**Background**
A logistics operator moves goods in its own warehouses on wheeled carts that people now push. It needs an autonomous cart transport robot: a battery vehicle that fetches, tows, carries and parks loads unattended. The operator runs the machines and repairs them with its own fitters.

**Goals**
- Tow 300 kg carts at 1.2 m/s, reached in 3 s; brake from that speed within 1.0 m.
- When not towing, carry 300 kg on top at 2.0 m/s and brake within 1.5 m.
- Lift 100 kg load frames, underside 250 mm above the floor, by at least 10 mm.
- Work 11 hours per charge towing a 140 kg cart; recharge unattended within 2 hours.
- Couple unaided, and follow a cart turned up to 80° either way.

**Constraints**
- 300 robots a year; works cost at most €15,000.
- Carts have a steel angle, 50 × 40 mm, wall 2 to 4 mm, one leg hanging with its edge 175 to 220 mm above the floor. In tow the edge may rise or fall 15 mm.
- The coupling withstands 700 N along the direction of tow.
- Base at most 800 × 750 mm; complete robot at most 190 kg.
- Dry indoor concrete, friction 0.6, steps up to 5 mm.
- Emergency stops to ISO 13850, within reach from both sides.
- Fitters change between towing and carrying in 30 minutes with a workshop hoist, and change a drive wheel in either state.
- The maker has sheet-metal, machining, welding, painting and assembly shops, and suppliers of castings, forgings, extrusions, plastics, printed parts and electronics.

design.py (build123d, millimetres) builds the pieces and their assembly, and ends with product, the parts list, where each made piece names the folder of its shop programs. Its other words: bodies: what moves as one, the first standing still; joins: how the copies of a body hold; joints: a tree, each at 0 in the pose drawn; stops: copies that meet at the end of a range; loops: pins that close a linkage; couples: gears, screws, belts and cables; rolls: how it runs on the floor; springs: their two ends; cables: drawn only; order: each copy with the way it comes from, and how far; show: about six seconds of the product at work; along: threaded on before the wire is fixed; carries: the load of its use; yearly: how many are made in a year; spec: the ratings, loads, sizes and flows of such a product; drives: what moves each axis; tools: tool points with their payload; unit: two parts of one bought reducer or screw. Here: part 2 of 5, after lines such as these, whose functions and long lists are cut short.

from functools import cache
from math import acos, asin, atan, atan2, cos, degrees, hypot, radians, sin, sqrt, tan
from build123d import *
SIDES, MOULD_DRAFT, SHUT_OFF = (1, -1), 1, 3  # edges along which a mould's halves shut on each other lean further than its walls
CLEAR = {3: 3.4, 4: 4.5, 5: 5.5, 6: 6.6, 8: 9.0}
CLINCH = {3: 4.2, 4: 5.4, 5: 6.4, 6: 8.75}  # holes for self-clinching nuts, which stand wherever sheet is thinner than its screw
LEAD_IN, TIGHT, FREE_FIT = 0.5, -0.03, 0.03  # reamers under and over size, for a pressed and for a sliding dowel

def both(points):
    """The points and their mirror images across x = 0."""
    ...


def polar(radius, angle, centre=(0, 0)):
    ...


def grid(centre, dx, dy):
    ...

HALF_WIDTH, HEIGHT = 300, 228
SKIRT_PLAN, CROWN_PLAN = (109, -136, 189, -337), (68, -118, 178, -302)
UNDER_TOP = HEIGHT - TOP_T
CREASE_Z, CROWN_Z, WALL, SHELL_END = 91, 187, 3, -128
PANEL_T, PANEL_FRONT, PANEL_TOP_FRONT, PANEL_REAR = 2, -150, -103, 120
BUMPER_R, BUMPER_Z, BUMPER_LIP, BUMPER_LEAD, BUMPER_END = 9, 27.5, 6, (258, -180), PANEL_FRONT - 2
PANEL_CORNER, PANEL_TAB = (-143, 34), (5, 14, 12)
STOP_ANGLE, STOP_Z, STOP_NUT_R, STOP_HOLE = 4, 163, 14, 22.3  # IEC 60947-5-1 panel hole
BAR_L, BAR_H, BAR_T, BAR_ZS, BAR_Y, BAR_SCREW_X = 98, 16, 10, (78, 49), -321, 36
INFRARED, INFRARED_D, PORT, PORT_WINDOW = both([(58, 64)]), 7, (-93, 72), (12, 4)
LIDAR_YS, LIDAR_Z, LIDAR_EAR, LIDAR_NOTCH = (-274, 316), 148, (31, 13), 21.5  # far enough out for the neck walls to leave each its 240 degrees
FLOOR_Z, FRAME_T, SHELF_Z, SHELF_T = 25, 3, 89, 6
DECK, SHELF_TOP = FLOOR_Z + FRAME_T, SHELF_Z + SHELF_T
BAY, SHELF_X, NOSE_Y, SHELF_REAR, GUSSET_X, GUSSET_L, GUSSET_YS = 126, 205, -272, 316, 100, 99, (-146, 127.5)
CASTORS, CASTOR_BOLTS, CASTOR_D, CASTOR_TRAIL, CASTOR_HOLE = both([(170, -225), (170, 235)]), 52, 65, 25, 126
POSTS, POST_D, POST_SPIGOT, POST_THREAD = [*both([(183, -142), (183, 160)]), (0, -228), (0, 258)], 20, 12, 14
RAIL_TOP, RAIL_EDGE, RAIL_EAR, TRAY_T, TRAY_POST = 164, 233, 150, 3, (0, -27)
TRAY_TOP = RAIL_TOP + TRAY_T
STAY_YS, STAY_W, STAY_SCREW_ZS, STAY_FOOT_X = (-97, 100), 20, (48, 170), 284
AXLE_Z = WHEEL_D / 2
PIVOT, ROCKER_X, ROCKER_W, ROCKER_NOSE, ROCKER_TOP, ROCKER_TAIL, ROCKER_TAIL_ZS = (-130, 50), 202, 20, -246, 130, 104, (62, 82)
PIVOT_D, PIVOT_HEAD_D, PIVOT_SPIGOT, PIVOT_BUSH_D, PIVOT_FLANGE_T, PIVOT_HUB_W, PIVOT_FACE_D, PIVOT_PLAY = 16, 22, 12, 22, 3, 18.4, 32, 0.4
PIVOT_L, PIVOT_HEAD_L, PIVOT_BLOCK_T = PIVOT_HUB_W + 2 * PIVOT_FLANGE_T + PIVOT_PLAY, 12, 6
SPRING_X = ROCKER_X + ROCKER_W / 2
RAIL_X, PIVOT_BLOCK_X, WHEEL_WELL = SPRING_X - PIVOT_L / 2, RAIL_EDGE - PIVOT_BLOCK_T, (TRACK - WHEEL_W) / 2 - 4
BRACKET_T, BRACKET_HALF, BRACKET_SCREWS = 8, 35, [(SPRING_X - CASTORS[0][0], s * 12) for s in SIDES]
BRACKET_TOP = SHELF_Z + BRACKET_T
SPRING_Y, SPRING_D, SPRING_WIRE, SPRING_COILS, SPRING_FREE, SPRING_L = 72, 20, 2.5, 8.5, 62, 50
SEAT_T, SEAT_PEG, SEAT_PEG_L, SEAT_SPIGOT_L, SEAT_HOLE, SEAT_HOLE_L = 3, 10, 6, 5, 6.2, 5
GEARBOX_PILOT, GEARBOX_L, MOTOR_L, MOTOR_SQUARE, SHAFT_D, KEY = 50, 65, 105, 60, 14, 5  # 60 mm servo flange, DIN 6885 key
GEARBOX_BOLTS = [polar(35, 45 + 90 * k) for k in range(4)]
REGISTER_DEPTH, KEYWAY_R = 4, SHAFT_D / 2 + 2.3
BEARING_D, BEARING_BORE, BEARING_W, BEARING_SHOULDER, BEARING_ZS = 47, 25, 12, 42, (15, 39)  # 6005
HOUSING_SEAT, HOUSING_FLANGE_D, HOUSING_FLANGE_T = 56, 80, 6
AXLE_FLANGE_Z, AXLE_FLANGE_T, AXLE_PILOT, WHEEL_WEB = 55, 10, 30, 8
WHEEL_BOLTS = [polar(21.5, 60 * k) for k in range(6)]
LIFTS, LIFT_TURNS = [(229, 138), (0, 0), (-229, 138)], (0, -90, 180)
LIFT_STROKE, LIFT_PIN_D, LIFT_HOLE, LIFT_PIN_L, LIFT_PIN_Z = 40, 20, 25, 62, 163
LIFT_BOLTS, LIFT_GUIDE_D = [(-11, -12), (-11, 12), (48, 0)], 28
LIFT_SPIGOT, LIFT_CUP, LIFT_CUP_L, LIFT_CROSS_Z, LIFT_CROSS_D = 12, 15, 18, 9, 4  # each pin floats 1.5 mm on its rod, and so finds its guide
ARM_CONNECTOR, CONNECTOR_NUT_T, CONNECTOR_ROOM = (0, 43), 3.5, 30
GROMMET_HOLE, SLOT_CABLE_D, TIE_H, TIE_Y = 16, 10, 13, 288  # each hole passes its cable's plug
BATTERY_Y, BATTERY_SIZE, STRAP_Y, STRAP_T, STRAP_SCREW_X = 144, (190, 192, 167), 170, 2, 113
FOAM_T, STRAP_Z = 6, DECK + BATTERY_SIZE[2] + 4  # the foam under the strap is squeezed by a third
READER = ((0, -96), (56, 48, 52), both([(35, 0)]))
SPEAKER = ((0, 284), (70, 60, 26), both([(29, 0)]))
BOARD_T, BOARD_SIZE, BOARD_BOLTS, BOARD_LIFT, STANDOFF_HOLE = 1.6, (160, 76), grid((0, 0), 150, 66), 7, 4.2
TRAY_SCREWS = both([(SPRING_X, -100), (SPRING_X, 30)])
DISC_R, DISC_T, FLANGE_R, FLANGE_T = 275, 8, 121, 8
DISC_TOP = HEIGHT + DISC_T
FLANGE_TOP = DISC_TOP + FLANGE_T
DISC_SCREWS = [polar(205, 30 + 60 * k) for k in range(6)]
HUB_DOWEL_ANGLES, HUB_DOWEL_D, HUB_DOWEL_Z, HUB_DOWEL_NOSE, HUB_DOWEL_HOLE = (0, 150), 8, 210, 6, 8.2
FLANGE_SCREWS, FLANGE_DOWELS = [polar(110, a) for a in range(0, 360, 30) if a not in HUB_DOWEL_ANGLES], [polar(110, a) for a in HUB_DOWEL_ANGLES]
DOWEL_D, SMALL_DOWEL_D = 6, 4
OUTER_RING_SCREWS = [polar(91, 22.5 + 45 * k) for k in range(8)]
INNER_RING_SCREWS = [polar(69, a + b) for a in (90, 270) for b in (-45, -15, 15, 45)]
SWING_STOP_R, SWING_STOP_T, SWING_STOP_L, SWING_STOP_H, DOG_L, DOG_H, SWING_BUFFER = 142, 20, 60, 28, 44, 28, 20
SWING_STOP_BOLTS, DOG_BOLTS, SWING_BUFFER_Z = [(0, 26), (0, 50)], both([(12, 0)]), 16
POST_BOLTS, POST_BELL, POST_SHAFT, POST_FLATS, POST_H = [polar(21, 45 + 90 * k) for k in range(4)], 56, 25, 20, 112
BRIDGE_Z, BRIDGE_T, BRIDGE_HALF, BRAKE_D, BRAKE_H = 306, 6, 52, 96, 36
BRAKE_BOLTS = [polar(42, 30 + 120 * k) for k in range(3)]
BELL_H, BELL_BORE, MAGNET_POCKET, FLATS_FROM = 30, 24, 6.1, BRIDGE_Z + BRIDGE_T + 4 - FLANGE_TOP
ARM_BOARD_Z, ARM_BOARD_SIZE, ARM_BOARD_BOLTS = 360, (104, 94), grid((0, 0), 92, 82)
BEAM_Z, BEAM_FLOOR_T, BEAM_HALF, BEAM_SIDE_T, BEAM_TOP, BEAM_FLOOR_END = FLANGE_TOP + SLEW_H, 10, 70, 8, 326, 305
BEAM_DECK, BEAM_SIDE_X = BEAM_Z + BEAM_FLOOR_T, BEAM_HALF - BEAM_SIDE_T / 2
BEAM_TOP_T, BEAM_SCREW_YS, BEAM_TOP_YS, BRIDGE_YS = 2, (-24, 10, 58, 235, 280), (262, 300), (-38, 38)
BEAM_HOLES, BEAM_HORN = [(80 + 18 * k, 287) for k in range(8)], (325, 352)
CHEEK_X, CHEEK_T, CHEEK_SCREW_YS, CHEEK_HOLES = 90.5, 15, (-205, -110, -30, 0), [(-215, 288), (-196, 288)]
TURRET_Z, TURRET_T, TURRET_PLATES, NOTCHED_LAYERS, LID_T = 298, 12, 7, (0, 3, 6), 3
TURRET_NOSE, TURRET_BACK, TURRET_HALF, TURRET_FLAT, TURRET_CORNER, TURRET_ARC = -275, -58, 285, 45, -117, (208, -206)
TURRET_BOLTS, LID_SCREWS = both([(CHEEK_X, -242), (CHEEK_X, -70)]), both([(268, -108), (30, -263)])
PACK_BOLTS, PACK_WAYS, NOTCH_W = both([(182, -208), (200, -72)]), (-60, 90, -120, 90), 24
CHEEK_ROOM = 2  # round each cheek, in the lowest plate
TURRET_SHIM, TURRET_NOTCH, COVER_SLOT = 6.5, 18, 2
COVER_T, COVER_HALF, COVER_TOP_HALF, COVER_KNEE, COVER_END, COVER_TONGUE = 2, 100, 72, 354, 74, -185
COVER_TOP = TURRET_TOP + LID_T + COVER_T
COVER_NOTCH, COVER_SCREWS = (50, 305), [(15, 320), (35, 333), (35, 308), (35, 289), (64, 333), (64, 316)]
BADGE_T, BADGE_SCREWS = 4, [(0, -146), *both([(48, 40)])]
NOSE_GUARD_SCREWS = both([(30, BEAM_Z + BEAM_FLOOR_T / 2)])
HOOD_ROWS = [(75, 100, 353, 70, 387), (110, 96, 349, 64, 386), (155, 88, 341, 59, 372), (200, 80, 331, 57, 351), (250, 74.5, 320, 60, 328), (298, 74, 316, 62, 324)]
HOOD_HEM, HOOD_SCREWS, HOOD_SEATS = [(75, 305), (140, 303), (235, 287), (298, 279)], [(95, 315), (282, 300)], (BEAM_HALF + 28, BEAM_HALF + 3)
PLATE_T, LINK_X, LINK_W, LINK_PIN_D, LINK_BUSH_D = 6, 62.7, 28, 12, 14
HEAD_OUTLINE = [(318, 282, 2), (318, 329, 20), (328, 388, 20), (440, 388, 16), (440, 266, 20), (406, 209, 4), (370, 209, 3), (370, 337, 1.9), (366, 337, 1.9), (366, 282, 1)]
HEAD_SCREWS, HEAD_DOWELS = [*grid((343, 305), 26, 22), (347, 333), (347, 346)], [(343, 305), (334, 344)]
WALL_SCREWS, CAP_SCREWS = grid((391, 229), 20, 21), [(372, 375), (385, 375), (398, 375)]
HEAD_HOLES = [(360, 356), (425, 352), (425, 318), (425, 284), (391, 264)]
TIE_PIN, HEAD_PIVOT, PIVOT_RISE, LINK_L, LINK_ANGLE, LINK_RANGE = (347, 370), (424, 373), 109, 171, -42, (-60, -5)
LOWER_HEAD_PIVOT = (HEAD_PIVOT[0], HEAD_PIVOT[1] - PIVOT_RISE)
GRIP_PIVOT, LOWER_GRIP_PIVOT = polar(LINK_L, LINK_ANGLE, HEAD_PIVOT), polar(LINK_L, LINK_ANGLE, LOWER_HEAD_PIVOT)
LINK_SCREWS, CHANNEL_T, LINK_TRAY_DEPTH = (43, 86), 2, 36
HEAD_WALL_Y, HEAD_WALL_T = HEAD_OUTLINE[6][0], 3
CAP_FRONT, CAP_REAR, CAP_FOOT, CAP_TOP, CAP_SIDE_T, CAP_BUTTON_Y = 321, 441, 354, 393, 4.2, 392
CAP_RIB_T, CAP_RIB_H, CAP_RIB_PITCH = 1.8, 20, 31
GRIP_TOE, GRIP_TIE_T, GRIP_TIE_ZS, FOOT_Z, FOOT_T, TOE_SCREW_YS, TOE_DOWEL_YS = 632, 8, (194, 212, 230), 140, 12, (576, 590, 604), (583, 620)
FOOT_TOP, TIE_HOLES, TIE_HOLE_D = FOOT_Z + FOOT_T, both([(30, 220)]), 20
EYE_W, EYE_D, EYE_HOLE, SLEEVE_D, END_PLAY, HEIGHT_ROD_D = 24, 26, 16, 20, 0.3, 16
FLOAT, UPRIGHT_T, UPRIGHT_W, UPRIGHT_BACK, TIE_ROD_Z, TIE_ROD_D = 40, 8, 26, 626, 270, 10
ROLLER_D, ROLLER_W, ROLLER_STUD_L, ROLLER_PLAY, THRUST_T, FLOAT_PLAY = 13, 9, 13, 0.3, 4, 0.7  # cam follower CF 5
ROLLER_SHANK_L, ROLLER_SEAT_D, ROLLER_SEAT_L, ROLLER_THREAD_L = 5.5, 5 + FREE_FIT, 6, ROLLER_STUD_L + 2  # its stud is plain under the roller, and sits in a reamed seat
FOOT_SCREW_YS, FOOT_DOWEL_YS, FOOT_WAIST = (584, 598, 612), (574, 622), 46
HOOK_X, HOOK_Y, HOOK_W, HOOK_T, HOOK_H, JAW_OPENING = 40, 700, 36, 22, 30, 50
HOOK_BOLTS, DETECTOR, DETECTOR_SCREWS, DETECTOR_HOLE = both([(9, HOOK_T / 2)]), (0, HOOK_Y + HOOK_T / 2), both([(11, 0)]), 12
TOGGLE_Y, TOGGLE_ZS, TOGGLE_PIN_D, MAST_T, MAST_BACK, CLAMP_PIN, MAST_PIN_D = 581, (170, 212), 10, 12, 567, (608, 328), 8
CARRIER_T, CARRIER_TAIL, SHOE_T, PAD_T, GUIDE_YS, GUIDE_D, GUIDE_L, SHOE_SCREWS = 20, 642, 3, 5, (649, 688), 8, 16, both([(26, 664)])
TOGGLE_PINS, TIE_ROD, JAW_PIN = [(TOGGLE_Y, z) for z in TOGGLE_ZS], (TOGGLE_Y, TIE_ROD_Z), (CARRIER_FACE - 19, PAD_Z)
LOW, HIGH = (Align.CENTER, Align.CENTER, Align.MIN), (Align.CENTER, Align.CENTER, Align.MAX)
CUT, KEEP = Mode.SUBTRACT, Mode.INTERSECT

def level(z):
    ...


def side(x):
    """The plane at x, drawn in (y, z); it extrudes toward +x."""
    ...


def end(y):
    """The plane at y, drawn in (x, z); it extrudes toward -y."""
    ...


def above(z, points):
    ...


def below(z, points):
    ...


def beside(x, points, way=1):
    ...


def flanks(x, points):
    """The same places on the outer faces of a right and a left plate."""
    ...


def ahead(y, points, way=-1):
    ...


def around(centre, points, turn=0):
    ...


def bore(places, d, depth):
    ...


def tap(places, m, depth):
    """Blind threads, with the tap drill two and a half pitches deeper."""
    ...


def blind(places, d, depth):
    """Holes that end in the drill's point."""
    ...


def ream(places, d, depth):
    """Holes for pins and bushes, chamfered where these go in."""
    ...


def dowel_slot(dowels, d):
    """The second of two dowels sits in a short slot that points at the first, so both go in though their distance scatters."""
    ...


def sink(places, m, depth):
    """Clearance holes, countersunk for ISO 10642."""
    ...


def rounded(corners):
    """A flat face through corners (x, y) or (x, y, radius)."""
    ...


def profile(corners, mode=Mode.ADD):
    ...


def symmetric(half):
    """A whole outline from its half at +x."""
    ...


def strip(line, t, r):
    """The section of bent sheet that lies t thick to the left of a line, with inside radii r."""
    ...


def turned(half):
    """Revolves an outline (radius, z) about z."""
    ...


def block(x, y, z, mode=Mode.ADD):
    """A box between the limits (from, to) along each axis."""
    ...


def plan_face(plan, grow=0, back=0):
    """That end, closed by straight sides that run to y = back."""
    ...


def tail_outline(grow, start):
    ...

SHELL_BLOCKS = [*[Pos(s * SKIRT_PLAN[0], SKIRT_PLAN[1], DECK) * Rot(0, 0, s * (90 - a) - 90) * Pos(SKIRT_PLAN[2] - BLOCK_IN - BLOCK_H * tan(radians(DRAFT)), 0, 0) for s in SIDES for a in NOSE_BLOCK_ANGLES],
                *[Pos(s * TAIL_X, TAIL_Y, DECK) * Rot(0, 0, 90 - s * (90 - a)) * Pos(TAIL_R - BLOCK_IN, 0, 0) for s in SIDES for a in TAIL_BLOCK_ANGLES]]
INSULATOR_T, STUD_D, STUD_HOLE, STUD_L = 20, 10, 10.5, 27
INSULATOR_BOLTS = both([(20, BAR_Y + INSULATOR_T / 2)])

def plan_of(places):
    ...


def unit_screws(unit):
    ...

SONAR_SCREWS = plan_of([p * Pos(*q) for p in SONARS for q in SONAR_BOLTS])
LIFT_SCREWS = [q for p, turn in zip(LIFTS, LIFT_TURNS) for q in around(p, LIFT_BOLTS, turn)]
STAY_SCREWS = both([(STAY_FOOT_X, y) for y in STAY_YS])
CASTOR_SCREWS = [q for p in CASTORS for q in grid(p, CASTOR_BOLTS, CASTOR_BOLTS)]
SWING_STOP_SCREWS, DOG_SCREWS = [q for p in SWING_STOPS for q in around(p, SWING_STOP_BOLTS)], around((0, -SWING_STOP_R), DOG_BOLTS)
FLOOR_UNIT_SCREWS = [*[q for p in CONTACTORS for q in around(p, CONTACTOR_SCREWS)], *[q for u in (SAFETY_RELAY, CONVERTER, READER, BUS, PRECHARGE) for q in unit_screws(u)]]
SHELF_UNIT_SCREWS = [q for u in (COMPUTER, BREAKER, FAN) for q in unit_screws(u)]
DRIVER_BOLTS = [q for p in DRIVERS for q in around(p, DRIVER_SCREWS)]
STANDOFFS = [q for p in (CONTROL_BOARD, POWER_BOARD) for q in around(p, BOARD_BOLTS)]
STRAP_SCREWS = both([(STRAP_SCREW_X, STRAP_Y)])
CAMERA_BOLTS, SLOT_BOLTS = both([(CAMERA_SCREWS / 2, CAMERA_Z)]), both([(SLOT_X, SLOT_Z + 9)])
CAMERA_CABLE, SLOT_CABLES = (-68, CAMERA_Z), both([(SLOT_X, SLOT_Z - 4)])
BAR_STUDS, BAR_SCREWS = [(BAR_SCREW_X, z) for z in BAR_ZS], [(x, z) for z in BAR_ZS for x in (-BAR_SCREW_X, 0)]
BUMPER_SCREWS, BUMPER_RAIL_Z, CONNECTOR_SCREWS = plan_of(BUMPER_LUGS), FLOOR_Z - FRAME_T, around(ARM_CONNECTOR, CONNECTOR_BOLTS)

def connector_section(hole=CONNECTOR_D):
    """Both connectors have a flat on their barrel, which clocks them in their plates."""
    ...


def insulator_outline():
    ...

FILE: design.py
def make_insulator():
    with BuildPart() as part:
        with BuildSketch(end(BAR_Y + INSULATOR_T)):
            add(insulator_outline())
        extrude(amount=INSULATOR_T)
        bore(ahead(BAR_Y, BAR_SCREWS), CLEAR[4], INSULATOR_T)
        bore(ahead(BAR_Y, BAR_STUDS), STUD_HOLE, INSULATOR_T)
        bore(ahead(BAR_Y, INFRARED), 5, INSULATOR_T)
        tap(below(DECK, INSULATOR_BOLTS), 5, 11)
    return part.part


# ---------------------------------------------------------------- frame

def make_floor_plate():
    inner = HALF_WIDTH - PANEL_T
    with BuildPart() as floor:
        with BuildSketch(level(FLOOR_Z)):
            add(plan_face(SKIRT_PLAN))
            profile(tail_outline(-PANEL_T, BUMPER_END))
            for s in SIDES:
                profile([(s * x, *rest) for x, *rest in [(inner + 5, -86), (inner + 5, 86), (WHEEL_WELL, 86, 6), (WHEEL_WELL, -86, 6)]], CUT)
            with Locations(*CASTORS):
                Circle(CASTOR_HOLE / 2, mode=CUT)
            with Locations(BUMPER_LEAD):
                Circle(GROMMET_HOLE / 2, mode=CUT)
            with Locations(READER[0]):
                Circle(19, mode=CUT)
            with Locations(*[(x, SPEAKER[0][1]) for x in (-18, -9, 0, 9, 18)]):
                SlotOverall(38, 4.5, rotation=90, mode=CUT)
            with Locations((0, BATTERY_Y)):
                RectangleRounded(130, 130, 20, mode=CUT)
        extrude(amount=FRAME_T)
        bore(above(DECK, plan_of(SHELL_BLOCKS) + SONAR_SCREWS + unit_screws(SPEAKER)), CLEAR[4], FRAME_T)
        bore(above(DECK, LIFT_SCREWS + INSULATOR_BOLTS + STAY_SCREWS), CLEAR[5], FRAME_T)
        bore(above(DECK, FLOOR_UNIT_SCREWS + BUMPER_SCREWS), CLINCH[4], FRAME_T)
    return floor.part


def shelf(outline, way):
    """Carries three posts above, and at the rear two castors below."""
    mine = lambda points: above(SHELF_TOP, [p for p in points if p[1] * way > 0])
    with BuildPart() as part:
        with BuildSketch(level(SHELF_Z)):
            profile(symmetric(outline))
        extrude(amount=SHELF_T)
        bore(mine(POSTS), POST_SPIGOT + 0.3, SHELF_T)
        bore(mine(SHELF_UNIT_SCREWS), 4, SHELF_T)
        if way > 0:
            bore(mine(CASTOR_SCREWS), 6, SHELF_T)
            bore(mine(STRAP_SCREWS), 5, SHELF_T)
    return part.part


def make_front_shelf():
    return shelf([(GUSSET_X + GUSSET_L, -BAY), (GUSSET_X + GUSSET_L, -161, 4), (125, -161, 8), (125, NOSE_Y)], -1)


def make_rear_shelf():
    x, y = BATTERY_SIZE[0] / 2 + 3, BATTERY_Y + BATTERY_SIZE[1] / 2 + 1
    return shelf([(x, y, 3), (x, BAY), (SHELF_X, BAY), (SHELF_X, 272, 8), (125, SHELF_REAR, 8)], 1)


def make_gusset():
    with BuildPart() as gusset:
        with BuildSketch(end(FRAME_T / 2)):
            with Locations((0, (SHELF_Z - DECK) / 2)):
                Rectangle(GUSSET_L, SHELF_Z - DECK)
                SlotOverall(56, 28, mode=CUT)
        extrude(amount=FRAME_T)
    return gusset.part


def make_nose_plate():
    with BuildPart() as plate:
        with BuildSketch(end(NOSE_Y)):
            profile(symmetric([(125, DECK), (125, 168, 8), (97, 168, 8), (60, 140, 8)]))
            with Locations(*both([(50, 62)])):
                RectangleRounded(84, 46, 8, mode=CUT)
        extrude(amount=FRAME_T)
        bore(ahead(NOSE_Y, CAMERA_BOLTS + SLOT_BOLTS, 1), CLEAR[3], FRAME_T)
        bore(ahead(NOSE_Y, [CAMERA_CABLE], 1), GROMMET_HOLE, FRAME_T)
        bore(ahead(NOSE_Y, SLOT_CABLES, 1), SLOT_CABLE_D, FRAME_T)
    return plate.part


def make_rail():
    """Carries a rocker's pivot on an ear and, under its flange, the spring; two fingers back the side panel's stays. It is alike at both ends, and serves either side."""
    tip, y = HALF_WIDTH - PANEL_T - FRAME_T - 0.3, (STAY_YS[1] - STAY_YS[0]) / 2
    with BuildPart() as rail:
        with BuildSketch(end(BAY)):
            strip([(RAIL_X, DECK), (RAIL_X, RAIL_TOP - FRAME_T), (RAIL_EDGE, RAIL_TOP - FRAME_T)], FRAME_T, FRAME_T)
        extrude(amount=2 * BAY)
        block((RAIL_X - FRAME_T, RAIL_X), (-RAIL_EAR, RAIL_EAR), (DECK, SHELF_Z))
        for s in SIDES:
            block((RAIL_EDGE - 1, tip), (s * (y - STAY_W / 2), s * (y + STAY_W / 2)), (RAIL_TOP - FRAME_T, RAIL_TOP))
        with BuildSketch(side(RAIL_X - FRAME_T)):
            with Locations((0, AXLE_Z + 2)):
                RectangleRounded(80, 92, 6)
            with Locations(*both([(80, 128)])):
                SlotOverall(44, 24)
        extrude(amount=FRAME_T, mode=CUT)
        bore(beside(RAIL_X, both([PIVOT])), PIVOT_SPIGOT, FRAME_T)
        bore(above(RAIL_TOP, [(SPRING_X, s * SPRING_Y) for s in SIDES]), CLINCH[6], FRAME_T)
        bore(above(RAIL_TOP, [(x, s * y) for x, y in TRAY_SCREWS[:2] for s in SIDES]), CLINCH[5], FRAME_T)
    return rail.part


def make_post():
    r, length = POST_D / 2, UNDER_TOP - SHELF_TOP
    with BuildPart() as post:
        turned([(0, -4), (POST_SPIGOT / 2 - 0.5, -4), (POST_SPIGOT / 2, -3.5), (POST_SPIGOT / 2, 0), (r, 0), (r, length - 0.5), (r - 0.5, length), (0, length)])
        tap(above(length, [(0, 0)]), 6, POST_THREAD)
    return post.part


def make_lidar_bridge():
    x, foot = LIDAR_EAR[0] + 15, SHELF_TOP - LIDAR_Z
    with BuildPart() as bridge:
        with BuildSketch(end(LIDAR_EAR[1] + 11)):
            strip([(x, foot), (x, 0), (-x, 0), (-x, foot)], FRAME_T, FRAME_T)
        extrude(amount=22)
        bore(above(0, both([LIDAR_EAR])), 3, FRAME_T)
    return bridge.part


def make_battery_stop():
    with BuildPart() as stop:
        with BuildSketch(end(0)):
            profile(symmetric([(60, 0), (60, 16, 4)]))
        extrude(amount=FRAME_T)
    return stop.part


def make_panel_stay():
    x, top = HALF_WIDTH - PANEL_T, STAY_SCREW_ZS[1] + STAY_W / 2
    with BuildPart() as stay:
        with BuildSketch(end(STAY_W / 2)):
            strip([(STAY_FOOT_X - 8, DECK), (x, DECK), (x, top)], FRAME_T, FRAME_T)
        extrude(amount=STAY_W)
        fillet(stay.edges().filter_by(Axis.X).group_by(Axis.Z)[-1], STAY_W / 2 - 1)
        bore(beside(x, [(0, z) for z in STAY_SCREW_ZS]), CLINCH[4], FRAME_T)
        bore(below(DECK, [(STAY_FOOT_X, 0)]), CLINCH[5], FRAME_T)
    return stay.part


def make_panel_tab():
    """Welded on the floor's edge, for the screw in a side panel's front corner."""
    t, width, height = PANEL_TAB
    with BuildPart() as tab:
        with BuildSketch(side(0)):
            profile(symmetric([(width / 2, 0), (width / 2, height, 3)]))
        extrude(amount=t)
        bore(beside(t, [(0, PANEL_CORNER[1] - DECK)]), 4, t)
    return tab.part


def make_tray():
    """Ties the rails together and spreads the drivers' heat."""
    with BuildPart() as tray:
        with BuildSketch(level(RAIL_TOP)):
            profile(symmetric([(SPRING_X + 10, -122, 6), (SPRING_X + 10, 40, 6)]))
            Circle(16, mode=CUT)
            with Locations((0, -72)):
                RectangleRounded(24, 72, 8, mode=CUT)
            with Locations(*both([(48, 2)])):
                RectangleRounded(40, 56, 8, mode=CUT)
        extrude(amount=TRAY_T)
        bore(above(TRAY_TOP, TRAY_SCREWS), CLEAR[5], TRAY_T)
        bore(above(TRAY_TOP, [TRAY_POST]), CLEAR[6], TRAY_T)
        bore(above(TRAY_TOP, DRIVER_BOLTS), 3, TRAY_T)
        bore(above(TRAY_TOP, STANDOFFS), STANDOFF_HOLE, TRAY_T)
    return tray.part


def make_battery_strap():
    x, top, foot, t = BATTERY_SIZE[0] / 2 + 1, STRAP_Z, STRAP_SCREW_X + 9, STRAP_T
    with BuildPart() as strap:
        with BuildSketch(end(13)):
            strip([(-foot, SHELF_TOP), (-x, SHELF_TOP), (-x, top), (x, top), (x, SHELF_TOP), (foot, SHELF_TOP)], t, t)
        extrude(amount=26)
        bore(below(SHELF_TOP, both([(STRAP_SCREW_X, 0)])), CLEAR[5], t)
    return strap.part


def board(size, bolts):
    with BuildPart() as part:
        with BuildSketch():
            RectangleRounded(*size, 3)
        extrude(amount=BOARD_T)
        bore(below(0, bolts), 3.2, BOARD_T)
    return part.part


def make_control_board():
    return board(BOARD_SIZE, BOARD_BOLTS)


def make_power_board():
    return board(BOARD_SIZE, BOARD_BOLTS)


def make_arm_board():
    return board(ARM_BOARD_SIZE, ARM_BOARD_BOLTS)


# ---------------------------------------------------------------- drives and lift
# A drive's pieces have z along the axle, outward from the rocker's inner face.

def make_rocker():
    """Drawn where it stands, but about x = 0; it serves either side."""
    t, (low, high), castor_y = ROCKER_W, ROCKER_TAIL_ZS, CASTORS[0][1]
    with BuildPart() as rocker:
        with BuildSketch(side(-t / 2)):
            profile([(ROCKER_NOSE, BRACKET_TOP), (castor_y + BRACKET_HALF + 4, BRACKET_TOP, 6), (PIVOT[0] - 14, 31, 20), (22, 40, 30), (52, low, 10), (ROCKER_TAIL, low, 3), (ROCKER_TAIL, high, 3),
                     (46, high, 6), (46, ROCKER_TOP, 30), (-150, ROCKER_TOP, 100), (ROCKER_NOSE, ROCKER_TOP - 8, 8)])
            profile([(-160, 110, 6), (-112, 72, 12), (-48, 62, 8), (-48, 110, 8)], CUT)
        extrude(amount=t)
        ream(flanks(t / 2, [(0, AXLE_Z)]), HOUSING_SEAT, t)
        bore(flanks(t / 2, [PIVOT]), PIVOT_FACE_D, (t - PIVOT_HUB_W) / 2)
        ream(flanks(PIVOT_HUB_W / 2, [PIVOT]), PIVOT_BUSH_D, PIVOT_HUB_W)
        bore(beside(t / 2, around((0, AXLE_Z), GEARBOX_BOLTS)), CLEAR[5], t)
        bore(above(high, [(0, SPRING_Y)]), SEAT_PEG + 0.2, high - low)
        tap(below(BRACKET_TOP, [(0, castor_y + y) for _, y in BRACKET_SCREWS]), 8, 14)
    return rocker.part


def make_castor_bracket():
    """Reaches in from under the rocker's nose, and is drawn about its castor's axis."""
    half, out = BRACKET_HALF, ROCKER_X + ROCKER_W - CASTORS[0][0]
    with BuildPart() as bracket:
        with BuildSketch():
            profile([(-half, -half, 8), (out, -half, 3), (out, half, 3), (-half, half, 8)])
            Circle(16, mode=CUT)
        extrude(amount=BRACKET_T)
        bore(below(0, grid((0, 0), CASTOR_BOLTS, CASTOR_BOLTS)), 6, BRACKET_T)
        bore(below(0, BRACKET_SCREWS), CLEAR[8], BRACKET_T)
    return bracket.part


def make_bearing_housing():
    """Sits in the rocker, holds both wheel bearings and centres the gearbox, whose screws hold all three together."""
    seat, flange, face, barrel = HOUSING_SEAT / 2 - 0.025, HOUSING_FLANGE_D / 2, ROCKER_W + HOUSING_FLANGE_T, HOUSING_SEAT / 2 + 1
    pilot, race, lip, shoulder, tip = GEARBOX_PILOT / 2, BEARING_D / 2, BEARING_SHOULDER / 2, BEARING_ZS[1] + BEARING_W, AXLE_FLANGE_Z - 1
    with BuildPart() as housing:
        turned([(pilot + 0.5, 0.5), (seat - 0.5, 0.5), (seat, 1), (seat, ROCKER_W), (flange, ROCKER_W), (flange, face), (barrel, face), (barrel, tip - 0.5), (barrel - 0.5, tip), (lip, tip),
                (lip, shoulder), (race, shoulder), (race, REGISTER_DEPTH + 0.5), (race + 0.5, REGISTER_DEPTH), (pilot, REGISTER_DEPTH), (pilot, 1)])
        bore(above(face, GEARBOX_BOLTS), CLEAR[5], HOUSING_FLANGE_T)
    return housing.part


def make_axle():
    """Runs in the housing's bearings, is keyed on the gearbox's shaft, and carries the wheel."""
    r, face, clip = BEARING_BORE / 2 + 0.005, AXLE_FLANGE_Z + AXLE_FLANGE_T, BEARING_ZS[0]
    start, shoulder, pilot, hole = clip - 4.5, BEARING_ZS[1] + BEARING_W, AXLE_PILOT / 2 - 0.02, SHAFT_D / 2
    with BuildPart() as axle:
        turned([(hole + 0.5, start), (r - 0.5, start), (r, start + 0.5), (r, clip - 1.3), (11.95, clip - 1.3), (11.95, clip), (r, clip),  # DIN 471 groove
                (r, shoulder), (15, shoulder), (15, AXLE_FLANGE_Z), (28, AXLE_FLANGE_Z), (28, face), (pilot, face), (pilot, face + 4.5), (pilot - 0.5, face + 5), (hole, face + 5), (hole, start + 0.5)])
        block((0, KEYWAY_R), (-KEY / 2, KEY / 2), (0, face + 5), CUT)
        bore(above(face, WHEEL_BOLTS), 6, AXLE_FLANGE_T)
    return axle.part


def make_bearing_spacer():
    """One stands between the outer rings, and one between these and the gearbox."""
    outer, inner, length = BEARING_D / 2 - 0.05, BEARING_SHOULDER / 2, BEARING_ZS[1] - BEARING_ZS[0] - BEARING_W - 0.05
    with BuildPart() as spacer:
        turned([(inner, 0), (outer - 0.3, 0), (outer, 0.3), (outer, length - 0.3), (outer - 0.3, length), (inner, length)])
    return spacer.part


def make_pivot_pin():
    """A screw draws its journal against the rail, at z = 0. Its head keeps the rocker on, and is free to slide in the pivot block."""
    r, head, spigot = (d / 2 - 0.025 for d in (PIVOT_D, PIVOT_HEAD_D, PIVOT_SPIGOT))
    start, stop, c = LEAD_IN - FRAME_T, PIVOT_L + PIVOT_HEAD_L, LEAD_IN
    with BuildPart() as pin:
        turned([(0, start), (spigot - c, start), (spigot, start + c), (spigot, 0), (r - c, 0), (r, c), (r, PIVOT_L), (head - c, PIVOT_L), (head, PIVOT_L + c), (head, stop - c), (head - c, stop), (0, stop)])
        tap(below(start, [(0, 0)]), 6, 16)
    return pin.part


def make_pivot_block():
    """Welded between the floor and the rail's flange, it bears the outer end of the pivot pin."""
    (y, z), top = PIVOT, RAIL_TOP - FRAME_T
    with BuildPart() as part:
        with BuildSketch(side(0)):
            profile([(y - 22, DECK), (y + 36, DECK), (y + 36, top), (-BAY, top), (y - 22, z + 20, 20)])
        extrude(amount=PIVOT_BLOCK_T)
        bore(beside(PIVOT_BLOCK_T, [PIVOT]), PIVOT_HEAD_D, PIVOT_BLOCK_T)
    return part.part

def make_spring():
    with BuildPart() as spring:
        Cylinder(SPRING_D / 2, SPRING_L, align=LOW)
        bore(below(0, [(0, 0)]), SPRING_D - 2 * SPRING_WIRE, SPRING_L)
    return spring.part


def make_spring_seat():
    """The lower one's peg stands in the rocker; the upper one's takes the tip of the screw."""
    r, spigot, peg, foot, top = SPRING_D / 2, SPRING_D / 2 - SPRING_WIRE - 0.3, SEAT_PEG / 2, -SEAT_PEG_L, SEAT_T + SEAT_SPIGOT_L
    with BuildPart() as seat:
        turned([(0, foot), (peg - 0.5, foot), (peg, foot + 0.5), (peg, 0), (r - 1, 0), (r, 1), (r, SEAT_T), (spigot, SEAT_T), (spigot, top - 2), (spigot - 1.5, top), (0, top)])
        bore(below(foot, [(0, 0)]), SEAT_HOLE, SEAT_HOLE_L)
    return seat.part


def make_lift_pin():
    """Stands on the tip of its rod, which draws it down again by a cross pin."""
    r = LIFT_PIN_D / 2 - 0.04
    with BuildPart() as pin:
        turned([(0, 0), (r - 0.5, 0), (r, 0.5), (r, LIFT_PIN_L - 3), (r - 2, LIFT_PIN_L), (0, LIFT_PIN_L)])
        ream(below(0, [(0, 0)]), LIFT_CUP, LIFT_CUP_L)
        bore(ahead(r + 1, [(0, LIFT_CROSS_Z)], 1), LIFT_CROSS_D + TIGHT, LIFT_PIN_D + 2)
    return pin.part


def make_lift_guide():
    """Bonded into the top plate from below with retaining compound, up to its collar."""
    r, seat = LIFT_PIN_D / 2, LIFT_HOLE / 2 - 0.025
    with BuildPart() as guide:
        turned([(r + 0.5, -16), (LIFT_GUIDE_D / 2, -16), (LIFT_GUIDE_D / 2, 0), (seat, 0), (seat, 4.5), (seat - 0.5, 5), (r, 5), (r, -15.5)])
    return guide.part


# ---------------------------------------------------------------- arm: hub, beam and turret

def make_arm_disc():
    with BuildPart() as disc:
        with BuildSketch(level(HEIGHT)):
            Circle(DISC_R)
            with Locations(*LIFTS):
                Circle(14, mode=CUT)
            with Locations(ARM_CONNECTOR):
                Circle(CONNECTOR_ROOM / 2, mode=CUT)
        extrude(amount=DISC_T)
        sink(above(DISC_TOP, DISC_SCREWS), 6, DISC_T)
        bore(above(DISC_TOP, FLANGE_SCREWS), 6, DISC_T)
        ream(above(DISC_TOP, FLANGE_DOWELS), HUB_DOWEL_D + TIGHT, DISC_T)
        sink(below(HEIGHT, SWING_STOP_SCREWS), 8, DISC_T)
    return disc.part


def make_hub_dowel():
    """Pressed into the disc; its nose finds the top plate's hole from 2.5 mm off."""
    r, length = HUB_DOWEL_D / 2, FLANGE_TOP - HUB_DOWEL_Z
    with BuildPart() as part:
        turned([(0, 0), (r - 2.5, 0), (r, HUB_DOWEL_NOSE), (r, length - LEAD_IN), (r - LEAD_IN, length), (0, length)])
    return part.part


def make_hub_flange():
    with BuildPart() as flange:
        with BuildSketch(level(DISC_TOP)):
            Circle(FLANGE_R)
            Circle(12, mode=CUT)
            add(Pos(ARM_CONNECTOR) * connector_section(STOP_HOLE), mode=CUT)
            add(dowel_slot(FLANGE_DOWELS, HUB_DOWEL_D), mode=CUT)
        extrude(amount=FLANGE_T)
        bore(above(FLANGE_TOP, FLANGE_SCREWS), CLEAR[6], FLANGE_T)
        ream(below(DISC_TOP, FLANGE_DOWELS[:1]), HUB_DOWEL_D + FREE_FIT, FLANGE_T)
        sink(below(DISC_TOP, OUTER_RING_SCREWS), 6, FLANGE_T)
        sink(below(DISC_TOP, POST_BOLTS), 5, FLANGE_T)
    return flange.part


def make_brake_post():
    """Stands still inside the swivel: the centre lift pin rises into its bell, the brake grips its flats, and its tip holds the encoder's magnet."""
    r = POST_SHAFT / 2
    with BuildPart() as post:
        turned([(0, 0), (POST_BELL / 2, 0), (POST_BELL / 2, BELL_H - 8), (r, BELL_H + 8), (r, POST_H - 0.5), (r - 0.5, POST_H), (0, POST_H)])
        bore(below(0, [(0, 0)]), BELL_BORE, BELL_BORE)
        bore(above(POST_H, [(0, 0)]), MAGNET_POCKET, 2)
        for s in SIDES:
            block((s * POST_FLATS / 2, s * r * 2), (-r, r), (FLATS_FROM, POST_H), CUT)
        tap(below(0, POST_BOLTS), 5, 11)
    return post.part


def make_stop_dog():
    """Hangs under the beam on two countersunk screws, whose cones take the shear."""
    with BuildPart() as dog:
        with BuildSketch(end(SWING_STOP_T / 2)):
            profile(symmetric([(DOG_L / 2, 0), (DOG_L / 2, -DOG_H, 2)]))
        extrude(amount=SWING_STOP_T)
        tap(above(0, DOG_BOLTS), 8, 17)
    return dog.part


def make_swing_stop():
    """Stands on the disc on two countersunk screws, and holds a buffer against the dog."""
    with BuildPart() as stop:
        with BuildSketch(side(-SWING_STOP_T / 2)):
            profile([(0, 0), (SWING_STOP_L, 0), (SWING_STOP_L, SWING_STOP_H, 4), (0, SWING_STOP_H, 2)])
        extrude(amount=SWING_STOP_T)
        tap(below(0, SWING_STOP_BOLTS), 8, 19)
        tap(ahead(0, [(0, SWING_BUFFER_Z)]), 6, 14)
    return stop.part


def make_beam_floor():
    with BuildPart() as floor:
        with BuildSketch(level(BEAM_Z)):
            profile(symmetric([(TURRET_FLAT, TURRET_NOSE), (TURRET_FLAT + 10, -252, 5), (COVER_HALF, -252, 2), (COVER_HALF, 70, 60), (BEAM_HALF + 3, BEAM_FLOOR_END, 2)]))
            Circle(56, mode=CUT)
            for y, length in ((-202, 68), (190, 170)):
                with Locations((0, y)):
                    RectangleRounded(100, length, 20, mode=CUT)
        extrude(amount=BEAM_FLOOR_T)
        bore(above(BEAM_DECK, INNER_RING_SCREWS), CLEAR[6], BEAM_FLOOR_T)
        bore(above(BEAM_DECK, TURRET_BOLTS), CLEAR[8], BEAM_FLOOR_T)
        sink(above(BEAM_DECK, DOG_SCREWS), 8, BEAM_FLOOR_T)
        sink(below(BEAM_Z, both([(BEAM_SIDE_X, y) for y in BEAM_SCREW_YS])), 4, BEAM_FLOOR_T)
        sink(below(BEAM_Z, both([(CHEEK_X, y) for y in CHEEK_SCREW_YS])), 5, BEAM_FLOOR_T)
        tap(ahead(TURRET_NOSE, NOSE_GUARD_SCREWS), 5, 10)
    return floor.part


def make_beam_side():
    t, tip = BEAM_SIDE_T, HEAD_OUTLINE[-1][0]
    with BuildPart() as plate:
        with BuildSketch(side(-t / 2)):
            profile([(-BRIDGE_HALF, BEAM_DECK), (BEAM_FLOOR_END, BEAM_DECK), (BEAM_FLOOR_END + 4, BEAM_DECK + 4), (tip, BEAM_DECK + 4, 2), (tip, BEAM_HORN[1], 2),
                     (*BEAM_HORN, 2), (BEAM_HORN[0], BEAM_TOP, 1.5), (80, BEAM_TOP, 4), (60, BRIDGE_Z, 4), (-BRIDGE_HALF, BRIDGE_Z)])
        extrude(amount=t)
        bore(beside(t / 2, BEAM_HOLES), 5.5, t)
        bore(beside(t / 2, HEAD_SCREWS), 5, t)
        bore(beside(t / 2, HEAD_DOWELS), DOWEL_D + TIGHT, t)
        bore(beside(t / 2, HOOD_SCREWS), 4, t)
        tap(below(BEAM_DECK, [(0, y) for y in BEAM_SCREW_YS]), 4, 9)
        tap(above(BEAM_TOP, [(0, y) for y in BEAM_TOP_YS]), 4, 9)
        tap(above(BRIDGE_Z, [(0, y) for y in BRIDGE_YS]), 4, 9)
    return plate.part


def make_beam_top():
    t = BEAM_TOP_T
    with BuildPart() as top:
        with BuildSketch(side(-BEAM_HALF + 0.2)):
            strip([(248, BEAM_TOP), (323, BEAM_TOP), (323, 353)], t, t)
        extrude(amount=2 * BEAM_HALF - 0.4)
        bore(below(BEAM_TOP, both([(BEAM_SIDE_X, y) for y in BEAM_TOP_YS])), CLEAR[4], t)
    return top.part


def make_brake_bridge():
    top = BRIDGE_Z + BRIDGE_T
    with BuildPart() as bridge:
        with BuildSketch(level(BRIDGE_Z)):
            RectangleRounded(2 * BEAM_HALF + 8, 2 * BRIDGE_HALF, 4)
            Circle(16, mode=CUT)
        extrude(amount=BRIDGE_T)
        bore(above(top, both([(BEAM_SIDE_X, y) for y in BRIDGE_YS])), CLEAR[4], BRIDGE_T)
        bore(above(top, BRAKE_BOLTS), 5, BRIDGE_T)
        bore(above(top, ARM_BOARD_BOLTS), 3, BRIDGE_T)
    return bridge.part


def make_cheek():
    """Bears the turret in front and the hub cover behind."""
    t, seat, front, rear = CHEEK_T, TURRET_Z - TURRET_SHIM, TURRET_BOLTS[0][1] + TURRET_NOTCH, TURRET_BOLTS[1][1] - TURRET_NOTCH
    with BuildPart() as cheek:
        with BuildSketch(side(-t / 2)):
            profile([(-252, BEAM_DECK), (COVER_NOTCH[0], BEAM_DECK), (*COVER_NOTCH, 3), (COVER_END - 1, COVER_NOTCH[1]), (COVER_END - 1, 345, 4), (4, 345, 8), (-30, TURRET_Z + 6, 6), (-54, TURRET_Z + 6),
                     (-54, seat, 2), (rear, seat, 2), (rear, TURRET_Z), (front, TURRET_Z), (front, seat, 2), (-252, seat)])
        extrude(amount=t)
        bore(beside(t / 2, COVER_SCREWS + CHEEK_HOLES), 4, t)
        tap(below(BEAM_DECK, [(0, y) for y in CHEEK_SCREW_YS]), 5, 11.5)
        bore(above(seat, [(0, y) for _, y in TURRET_BOLTS[:2]]), 8, seat - BEAM_DECK)
    return cheek.part


def turret_outline(notched=False):
    corner, nose = (TURRET_HALF, TURRET_CORNER), (TURRET_FLAT, TURRET_NOSE)
    with BuildSketch() as outline:
        with BuildLine():
            Polyline((0, TURRET_BACK), (TURRET_HALF, TURRET_BACK), corner)
            ThreePointArc(corner, TURRET_ARC, nose)
            Polyline(nose, (0, TURRET_NOSE), (0, TURRET_BACK))
        make_face()
        mirror(about=Plane.YZ)
        for place, way in zip(PACK_BOLTS, PACK_WAYS) if notched else ():
            with Locations(Pos(*polar(18, way, place)) * Rot(0, 0, way)):
                RectangleRounded(60, NOTCH_W, 6, mode=CUT)
    return outline.sketch


def make_turret_plate():
    """One plain layer of the counterweight, which balances the gripper and gives the wheels their grip."""
    with BuildPart() as plate:
        extrude(turret_outline(), amount=TURRET_T, dir=(0, 0, 1))
        bore(above(TURRET_T, TURRET_BOLTS + PACK_BOLTS), CLEAR[8], TURRET_T)
    return plate.part


def make_notched_plate():
    """The lowest, middle and top layer. Two slots let the lowest sink over the cheeks on thin shims, and a hole in the top one clears the lid's nut."""
    (x, front), (_, rear) = TURRET_BOLTS[:2]
    with BuildPart() as plate:
        with BuildSketch():
            add(turret_outline(True))
            with Locations(*both([(x, (front + rear) / 2)])):
                RectangleRounded(CHEEK_T + 2 * CHEEK_ROOM, rear - front - 2 * (TURRET_NOTCH - CHEEK_ROOM), CHEEK_ROOM, mode=CUT)
        extrude(amount=TURRET_T, dir=(0, 0, 1))
        bore(above(TURRET_T, BADGE_SCREWS[:1]), TURRET_T, TURRET_T)
        sink(above(TURRET_T, TURRET_BOLTS), 8, TURRET_T)
        tap(above(TURRET_T, LID_SCREWS), 3, 6.5)
    return plate.part


def make_turret_lid():
    with BuildPart() as lid:
        extrude(turret_outline(True), amount=LID_T, dir=(0, 0, 1))
        sink(above(LID_T, LID_SCREWS), 3, LID_T)
        bore(above(LID_T, BADGE_SCREWS[:1]), CLINCH[4], LID_T)
    return lid.part


def make_nose_guard():
    with BuildPart() as guard:
        with BuildSketch(end(TURRET_NOSE)):
            profile(symmetric([(TURRET_FLAT, BEAM_Z - 2, 3), (TURRET_FLAT, 308, 5)]))
        extrude(amount=PLATE_T)
        bore(ahead(TURRET_NOSE, NOSE_GUARD_SCREWS, 1), CLEAR[5], PLATE_T)
    return guard.part


def make_hub_cover():
    t, start = COVER_T, TURRET_BACK + 2
    with BuildPart() as cover:
        with BuildSketch(end(COVER_END)):
            strip(symmetric([(COVER_HALF, BEAM_DECK + 0.5), (COVER_HALF, COVER_KNEE), (COVER_TOP_HALF, COVER_TOP)]), t, t)
        extrude(amount=COVER_END - start)
        with BuildSketch(level(COVER_TOP - t)):
            profile(symmetric([(COVER_TOP_HALF - 4, start), (24, COVER_TONGUE, 14)]))
        extrude(amount=t)
        block((-120, 120), (COVER_NOTCH[0], COVER_END), (BEAM_Z, COVER_NOTCH[1]), CUT)
        with BuildSketch(side(0)), Locations(*COVER_SCREWS):  # the screw heads hide these slots
            SlotOverall(CLEAR[4] + COVER_SLOT, CLEAR[4], rotation=90)
        extrude(amount=COVER_HALF, both=True, mode=CUT)
        bore(above(COVER_TOP, BADGE_SCREWS[:1]), CLEAR[4], t)
        bore(above(COVER_TOP, BADGE_SCREWS[1:]), CLINCH[4], t)
    return cover.part


def make_badge_plate():
    with BuildPart() as badge:
        with BuildSketch(level(COVER_TOP)):
            profile(symmetric([(58, 50, 8), (58, -48, 40), (12, -158, 9)]))
        extrude(amount=BADGE_T)
        bore(below(COVER_TOP, BADGE_SCREWS), CLEAR[4], BADGE_T)
    return badge.part


def hood_tail(z):
    """Where the hood ends at that height."""
    rear, low = HOOD_HEM[-1]
    return rear - (z - low) * tan(radians(SHUT_OFF))


@cache
def hood_body(wall=0.0):
    sections, lean = [], tan(radians(MOULD_DRAFT))
    for k, (y, half, shoulder, top_half, top) in enumerate(HOOD_ROWS):
        y += wall * ((k == len(HOOD_ROWS) - 1) - (k == 0))
        corners = symmetric([(half - wall + (shoulder - BEAM_Z) * lean, BEAM_Z - wall), (half - wall, shoulder - 0.4 * wall, 7 - wall), (top_half - 0.4 * wall, top - 1.1 * wall, 12 - wall)])
        sections.append(end(y) * rounded(corners).outer_wire())
    front, top = HOOD_HEM[0]
    ends = [(front + (z - top) * lean * 0.6, z) for z in (400, 250)] + [(hood_tail(z), z) for z in (250, 400)]
    return Solid.make_loft(sections) if wall else Solid.make_loft(sections) & Solid.extrude(side(-120) * rounded(ends), (240, 0, 0))


def under_hood():
    """What lies under the hood's hem."""
    (front, top), (rear, low) = HOOD_HEM[0], HOOD_HEM[-1]
    with BuildPart(mode=Mode.PRIVATE) as room:
        with BuildSketch(side(-140)):
            profile([(front - 40, 240), (rear + 40, 240), (rear + 40, low), HOOD_HEM[3], (*HOOD_HEM[2], 200), (*HOOD_HEM[1], 200), HOOD_HEM[0], (front - 40, top)])
        extrude(amount=280)
    return room.part


def hood_notch():
    """The room that the hood leaves for the beam."""
    (rear, low), inner = HOOD_HEM[-1], BEAM_HALF + 1.3
    with BuildPart(mode=Mode.PRIVATE) as room:
        with BuildSketch(level(low - 1)):
            profile(symmetric([(50, 246, 4), (inner, 214, 4), (inner, rear + 20)]))
        extrude(amount=80, taper=MOULD_DRAFT)
    return room.part


def hood_mouth():
    """Bevels the inner edges of the hood's front, so that they lean enough for its mould to shut on them."""
    (front, half, shoulder, *_), foot = HOOD_ROWS[0], HOOD_HEM[0][1] - 5
    with BuildPart(mode=Mode.PRIVATE) as room:
        with BuildSketch(level(foot)):
            profile(symmetric([(half - 0.2, front - 15), (half - 0.2, front + 1), (half - 8, front + 16)]))
        extrude(amount=shoulder - WALL - foot, taper=SHUT_OFF)
    return room.part


def hood_screw_holes(s):
    """The spot faces and holes on one side."""
    with BuildPart(mode=Mode.PRIVATE) as holes:
        for point, seat in zip(HOOD_SCREWS, HOOD_SEATS):
            with Locations(*beside(s * seat, [point], s)):
                Cone(4.3, 5.5, 60, align=LOW)
                Cylinder(CLEAR[4] / 2, WALL + 1, align=HIGH)
    return holes.part


def hood_pad(s):
    """Bears on the beam under a rear screw."""
    y, z = HOOD_SCREWS[1]
    with BuildPart(mode=Mode.PRIVATE) as pad:
        with BuildSketch(level(z + 20)):
            with Locations((s * (BEAM_HALF + 1), y)):
                Rectangle(2, 10)
        extrude(amount=-25, taper=0.6)
        add(hood_body(), mode=KEEP)
    return pad.part


def make_hood():
    with BuildPart() as hood:
        add(hood_body())
        add(hood_body(WALL), mode=CUT)
        for room in (under_hood(), hood_notch(), hood_mouth()):
            add(room, mode=CUT)
        for s in SIDES:
            add(hood_pad(s))
            add(hood_screw_holes(s), mode=CUT)
    return hood.part


# ---------------------------------------------------------------- arm: head, links and gripper

def make_head_plate():
    t = PLATE_T
    with BuildPart() as plate:
        with BuildSketch(side(0)):
            profile(HEAD_OUTLINE)
            add(dowel_slot(HEAD_DOWELS, DOWEL_D), mode=CUT)
        extrude(amount=t)
        ream(beside(t, [TIE_PIN, HEAD_PIVOT, LOWER_HEAD_PIVOT]), LINK_PIN_D, t)
        bore(beside(t, HEAD_DOWELS[:1]), DOWEL_D + FREE_FIT, t)
        bore(beside(t, HEAD_SCREWS), CLEAR[5], t)
        bore(beside(t, WALL_SCREWS + HEAD_HOLES), CLEAR[4], t)
        bore(beside(t, CAP_SCREWS), CLEAR[3], t)
    return plate.part


def make_head_wall():
    t, front = HEAD_WALL_T, HEAD_WALL_Y
    with BuildPart() as wall:
        with BuildSketch(level(211)):
            strip([(-BEAM_HALF, 407), (-BEAM_HALF, front), (BEAM_HALF, front), (BEAM_HALF, 407)], t, 4)
        extrude(amount=68)
        bore(ahead(front, [(20 * k, 221) for k in range(-2, 3)]), 5.5, t)
        bore(flanks(BEAM_HALF, WALL_SCREWS), CLINCH[4], t)
    return wall.part


def cap_body(wall=0.0, side_wall=0.0):
    """The cap's outside, or with its walls, the room in it."""
    half, foot, top = BEAM_HALF - 0.2 - side_wall, CAP_FOOT - wall, CAP_TOP - wall
    with BuildPart(mode=Mode.PRIVATE) as body:
        with BuildSketch(side(-half)):
            profile([(CAP_FRONT + 0.85 * wall, foot), (CAP_REAR + wall + 1, foot), (CAP_REAR + wall, top, 5 - wall), (CAP_FRONT + 6 + 0.85 * wall, top, 24 - wall)])
        extrude(amount=2 * half)
        with BuildSketch(end(CAP_REAR + 10)):
            profile(symmetric([(half, foot), (half - (top + 1 - foot) * tan(radians(0.6)), top + 1)]))
        extrude(amount=150, mode=KEEP)
        fillet([e for e in body.edges() if abs(e.center().X) > half - 1 and e.center().Z > foot + 1], 4.5 - wall)
    return body.part


def cap_room():
    """Room for the links and the tie pin."""
    with BuildPart(mode=Mode.PRIVATE) as room:
        with BuildSketch(side(-90)):
            profile([(300, 330), (460, 330), (460, 388), (408.8 + 21 * tan(radians(SHUT_OFF)), 388), (408.8, 367), (362, 367), (356, 379, 4), (338, 379, 4), (333, CAP_FOOT), (300, CAP_FOOT)])
        extrude(amount=180)
    return room.part


def cap_ribs():
    """Carry a blow on the stop button across to the side walls."""
    with BuildPart(mode=Mode.PRIVATE) as ribs:
        with BuildSketch(level(CAP_TOP - WALL + 1)):
            with Locations(*[(0, CAP_BUTTON_Y + s * CAP_RIB_PITCH / 2) for s in SIDES]):
                Rectangle(2 * BEAM_HALF - CAP_SIDE_T - 2, CAP_RIB_T)
        extrude(amount=-CAP_RIB_H - 1, taper=0.6)
    return ribs.part


def make_head_cap():
    with BuildPart() as cap:
        add(cap_body())
        add(cap_body(WALL, CAP_SIDE_T), mode=CUT)
        add(cap_room(), mode=CUT)
        add(cap_ribs())
        bore(above(CAP_TOP, [(0, CAP_BUTTON_Y)]), STOP_HOLE, WALL)
        bore(flanks(BEAM_HALF, CAP_SCREWS), 4, 2 * CAP_SIDE_T)
    return cap.part


def make_link():
    """Lies along y from its first pivot; z is square to it."""
    t = PLATE_T
    with BuildPart() as link:
        with BuildSketch(side(0)):
            SlotCenterPoint((LINK_L / 2, 0), (0, 0), LINK_W)
        extrude(amount=t)
        ream(beside(t, [(0, 0), (LINK_L, 0)]), LINK_BUSH_D, t)
        bore(beside(t, [(y, 0) for y in LINK_SCREWS]), CLEAR[5], t)
    return link.part


def link_channel(start, stop, web, lip):
    """Ties two links together, with its web on the outside of the parallelogram."""
    with BuildPart() as channel:
        with BuildSketch(end(stop)):
            strip(symmetric([(LINK_X, -lip), (LINK_X, web)]), CHANNEL_T, CHANNEL_T)
        extrude(amount=stop - start)
        bore(flanks(LINK_X, [(y, 0) for y in LINK_SCREWS]), CLINCH[5], CHANNEL_T)
    return channel.part


def make_link_cover():
    return link_channel(33, 138, LINK_W / 2, 9)


def make_link_tray():
    return link_channel(33, 140, LINK_TRAY_DEPTH, 9)


def pin(d, length, m, depth):
    """A pin with a screw in each end, centred on its origin."""
    r, half = d / 2 - 0.025, length / 2
    with BuildPart() as part:
        turned([(0, -half), (r - 0.5, -half), (r, -half + 0.5), (r, half - 0.5), (r - 0.5, half), (0, half)])
        tap(above(half, [(0, 0)]) + below(-half, [(0, 0)]), m, depth)
    return part.part


def make_link_pin():
    return pin(LINK_PIN_D, 2 * (BEAM_HALF + PLATE_T), 6, 13)


def make_toggle_pin():
    """Carries the toggle and the mast between the clamp's cheeks, and a roller in each end."""
    with BuildPart() as part:
        add(pin(TOGGLE_PIN_D, 2 * ROLLER_X, 5, ROLLER_THREAD_L))
        bore(above(ROLLER_X, [(0, 0)]) + below(-ROLLER_X, [(0, 0)]), ROLLER_SEAT_D, ROLLER_SEAT_L)
    return part.part


def make_tie_rod():
    """Joins the tops of the uprights."""
    return pin(TIE_ROD_D, 2 * UPRIGHT_X, 5, 13)


def make_link_sleeve():
    """Two are pressed into each eye of the height actuator, as its bushes, and keep it in the middle of the pin."""
    r, spigot, hole = SLEEVE_D / 2, EYE_HOLE / 2 + 0.04, LINK_PIN_D / 2 + 0.1
    tip, length = LEAD_IN - EYE_W / 2, LINK_X - EYE_W / 2 - END_PLAY
    with BuildPart() as sleeve:
        turned([(hole + LEAD_IN, tip), (spigot - LEAD_IN, tip), (spigot, tip + LEAD_IN), (spigot, 0), (r, 0), (r, length - 0.3), (r - 0.3, length),
                (hole + 1, length), (hole, length - 1), (hole, tip + LEAD_IN)])
    return sleeve.part


UPRIGHT_X = BEAM_HALF - UPRIGHT_T
FOOT_HALF = UPRIGHT_X - FLOAT_PLAY - THRUST_T - PLATE_T
ROLLER_X = FOOT_HALF + PLATE_T + THRUST_T + 0.1
FOOT_SCREWS, FOOT_DOWELS, TOE_SCREWS, TOE_DOWELS = ([(y, FOOT_Z + FOOT_T / 2) for y in ys] for ys in (FOOT_SCREW_YS, FOOT_DOWEL_YS, TOE_SCREW_YS, TOE_DOWEL_YS))
GRIP_TIE_SCREWS = [(GRIP_PIVOT[0], z) for z in GRIP_TIE_ZS]
HOOKS, GUIDES = both([(HOOK_X, HOOK_Y)]), [(0, y) for y in GUIDE_YS]
HOOK_SCREWS = [q for p in HOOKS for q in around(p, HOOK_BOLTS)]


def make_gripper_plate():
    t, r, (y, top), low = PLATE_T, LINK_W / 2, GRIP_PIVOT, LOWER_GRIP_PIVOT[1]
    with BuildPart() as plate:
        with BuildSketch(side(0)):
            profile([(y - r, low - r, r), (GRIP_TOE, low - r, 14), (GRIP_TOE, 161, 4), (y + r, 161, 6), (y + r, top + r, r), (y - r, top + r, r)])
            add(dowel_slot(TOE_DOWELS, SMALL_DOWEL_D), mode=CUT)
        extrude(amount=t)
        ream(beside(t, [GRIP_PIVOT, LOWER_GRIP_PIVOT]), LINK_PIN_D, t)
        bore(beside(t, TOE_DOWELS[:1]), SMALL_DOWEL_D + FREE_FIT, t)
        bore(beside(t, GRIP_TIE_SCREWS), CLEAR[4], t)
        bore(beside(t, TOE_SCREWS), CLEAR[5], t)
    return plate.part


def make_gripper_tie():
    with BuildPart() as tie:
        with BuildSketch(end(GRIP_PIVOT[0] + GRIP_TIE_T / 2)):
            z0, z1 = GRIP_TIE_ZS[0] - 6, GRIP_TIE_ZS[-1] + 7
            profile(symmetric([(15, z0 + 26, 4), (15, z0 + 12, 3), (34, z0 + 12, 8), (44, z0), (BEAM_HALF, z0), (BEAM_HALF, z1)]))
            with Locations(*TIE_HOLES):
                Circle(TIE_HOLE_D / 2, mode=CUT)
        extrude(amount=GRIP_TIE_T)
        tap(flanks(BEAM_HALF, GRIP_TIE_SCREWS), 4, 9)
    return tie.part


def upright_slot(low, high, width):
    """A slot on the toggle pins' line, between two heights over all."""
    r = width / 2
    return rounded([(TOGGLE_Y - r, low, r), (TOGGLE_Y + r, low, r), (TOGGLE_Y + r, high, r), (TOGGLE_Y - r, high, r)])


def make_upright():
    """The clamp's rollers run in its slot, whose ends stop them."""
    t, r = UPRIGHT_T, UPRIGHT_W / 2
    with BuildPart() as plate:
        with BuildSketch(side(0)):
            top = TIE_ROD_Z + 14
            profile([(TOGGLE_Y - r, FOOT_Z - 2, 2), (UPRIGHT_BACK, FOOT_Z - 2, 6), (UPRIGHT_BACK, 196, 12), (TOGGLE_Y + r, 196, 6), (TOGGLE_Y + r, top, r), (TOGGLE_Y - r, top, r)])
            add(upright_slot(TOGGLE_ZS[0] - ROLLER_D / 2, TOGGLE_ZS[1] + FLOAT + ROLLER_D / 2, ROLLER_D + ROLLER_PLAY), mode=CUT)
        extrude(amount=t)
        bore(beside(t, [TIE_ROD]), CLEAR[5], t)
        bore(beside(t, TOE_DOWELS), SMALL_DOWEL_D + TIGHT, t)
        bore(beside(t, TOE_SCREWS), 5, t)
    return plate.part


def make_clamp_cheek():
    """Screwed to the foot's side, inside an upright, and holds both toggle pins. The thrust washers on these keep its screws off the upright."""
    t, r = PLATE_T, UPRIGHT_W / 2
    with BuildPart() as plate:
        with BuildSketch(side(0)):
            top = TOGGLE_ZS[1] + r
            profile([(TOGGLE_Y - r, FOOT_Z - 2, 2), (GRIP_TOE - 3, FOOT_Z - 2, 4), (GRIP_TOE - 3, FOOT_TOP + 8, 6), (TOGGLE_Y + r, 190, 12), (TOGGLE_Y + r, top, r), (TOGGLE_Y - r, top, r)])
            add(dowel_slot(FOOT_DOWELS, SMALL_DOWEL_D), mode=CUT)
        extrude(amount=t)
        ream(beside(t, TOGGLE_PINS), TOGGLE_PIN_D, t)
        bore(beside(t, FOOT_DOWELS[:1]), SMALL_DOWEL_D + FREE_FIT, t)
        bore(beside(t, FOOT_SCREWS), CLEAR[5], t)
    return plate.part


def guide_slot():
    r = GUIDE_D / 2 + 0.25
    ends = (GUIDE_YS[0] - JAW_OPENING - GUIDE_D / 2, GUIDE_YS[1] + GUIDE_D / 2 + 1)
    return rounded([(-r, ends[0], r), (r, ends[0], r), (r, ends[1], r), (-r, ends[1], r)])


def make_gripper_foot():
    """The cart's edge lands on it, between the pads and the hooks."""
    waist, toe = FOOT_WAIST, HOOK_X + HOOK_W / 2 + 2
    with BuildPart() as foot:
        with BuildSketch(level(FOOT_Z)):
            profile(symmetric([(FOOT_HALF, 568), (FOOT_HALF, GRIP_TOE, 6), (waist, GRIP_TOE + 12, 8), (waist, HOOK_Y - 22, 8), (toe, HOOK_Y - 10, 6), (toe, HOOK_Y + HOOK_T + 2, 4)]))
            add(guide_slot(), mode=CUT)
        extrude(amount=FOOT_T)
        bore(above(FOOT_TOP, HOOK_SCREWS), CLEAR[8], FOOT_T)
        bore(above(FOOT_TOP, [DETECTOR]), DETECTOR_HOLE, FOOT_T)
        bore(above(FOOT_TOP, around(DETECTOR, DETECTOR_SCREWS)), 3, FOOT_T)
        tap(flanks(FOOT_HALF, FOOT_SCREWS), 5, 12)
        blind(flanks(FOOT_HALF, FOOT_DOWELS), SMALL_DOWEL_D + TIGHT, 10)
    return foot.part


def hook_outline():
    """Upright on the side that grips, with a lead-in at the top."""
    return rounded([(0, 0), (HOOK_T, 0), (HOOK_T, HOOK_H - 8, 3), (HOOK_T - 7, HOOK_H, 3), (4, HOOK_H, 3), (0, HOOK_H - 6, 3)])


def make_hook():
    with BuildPart() as hook:
        with BuildSketch(side(-HOOK_W / 2)):
            add(hook_outline())
        extrude(amount=HOOK_W)
        tap(below(0, HOOK_BOLTS), 8, 16)
    return hook.part
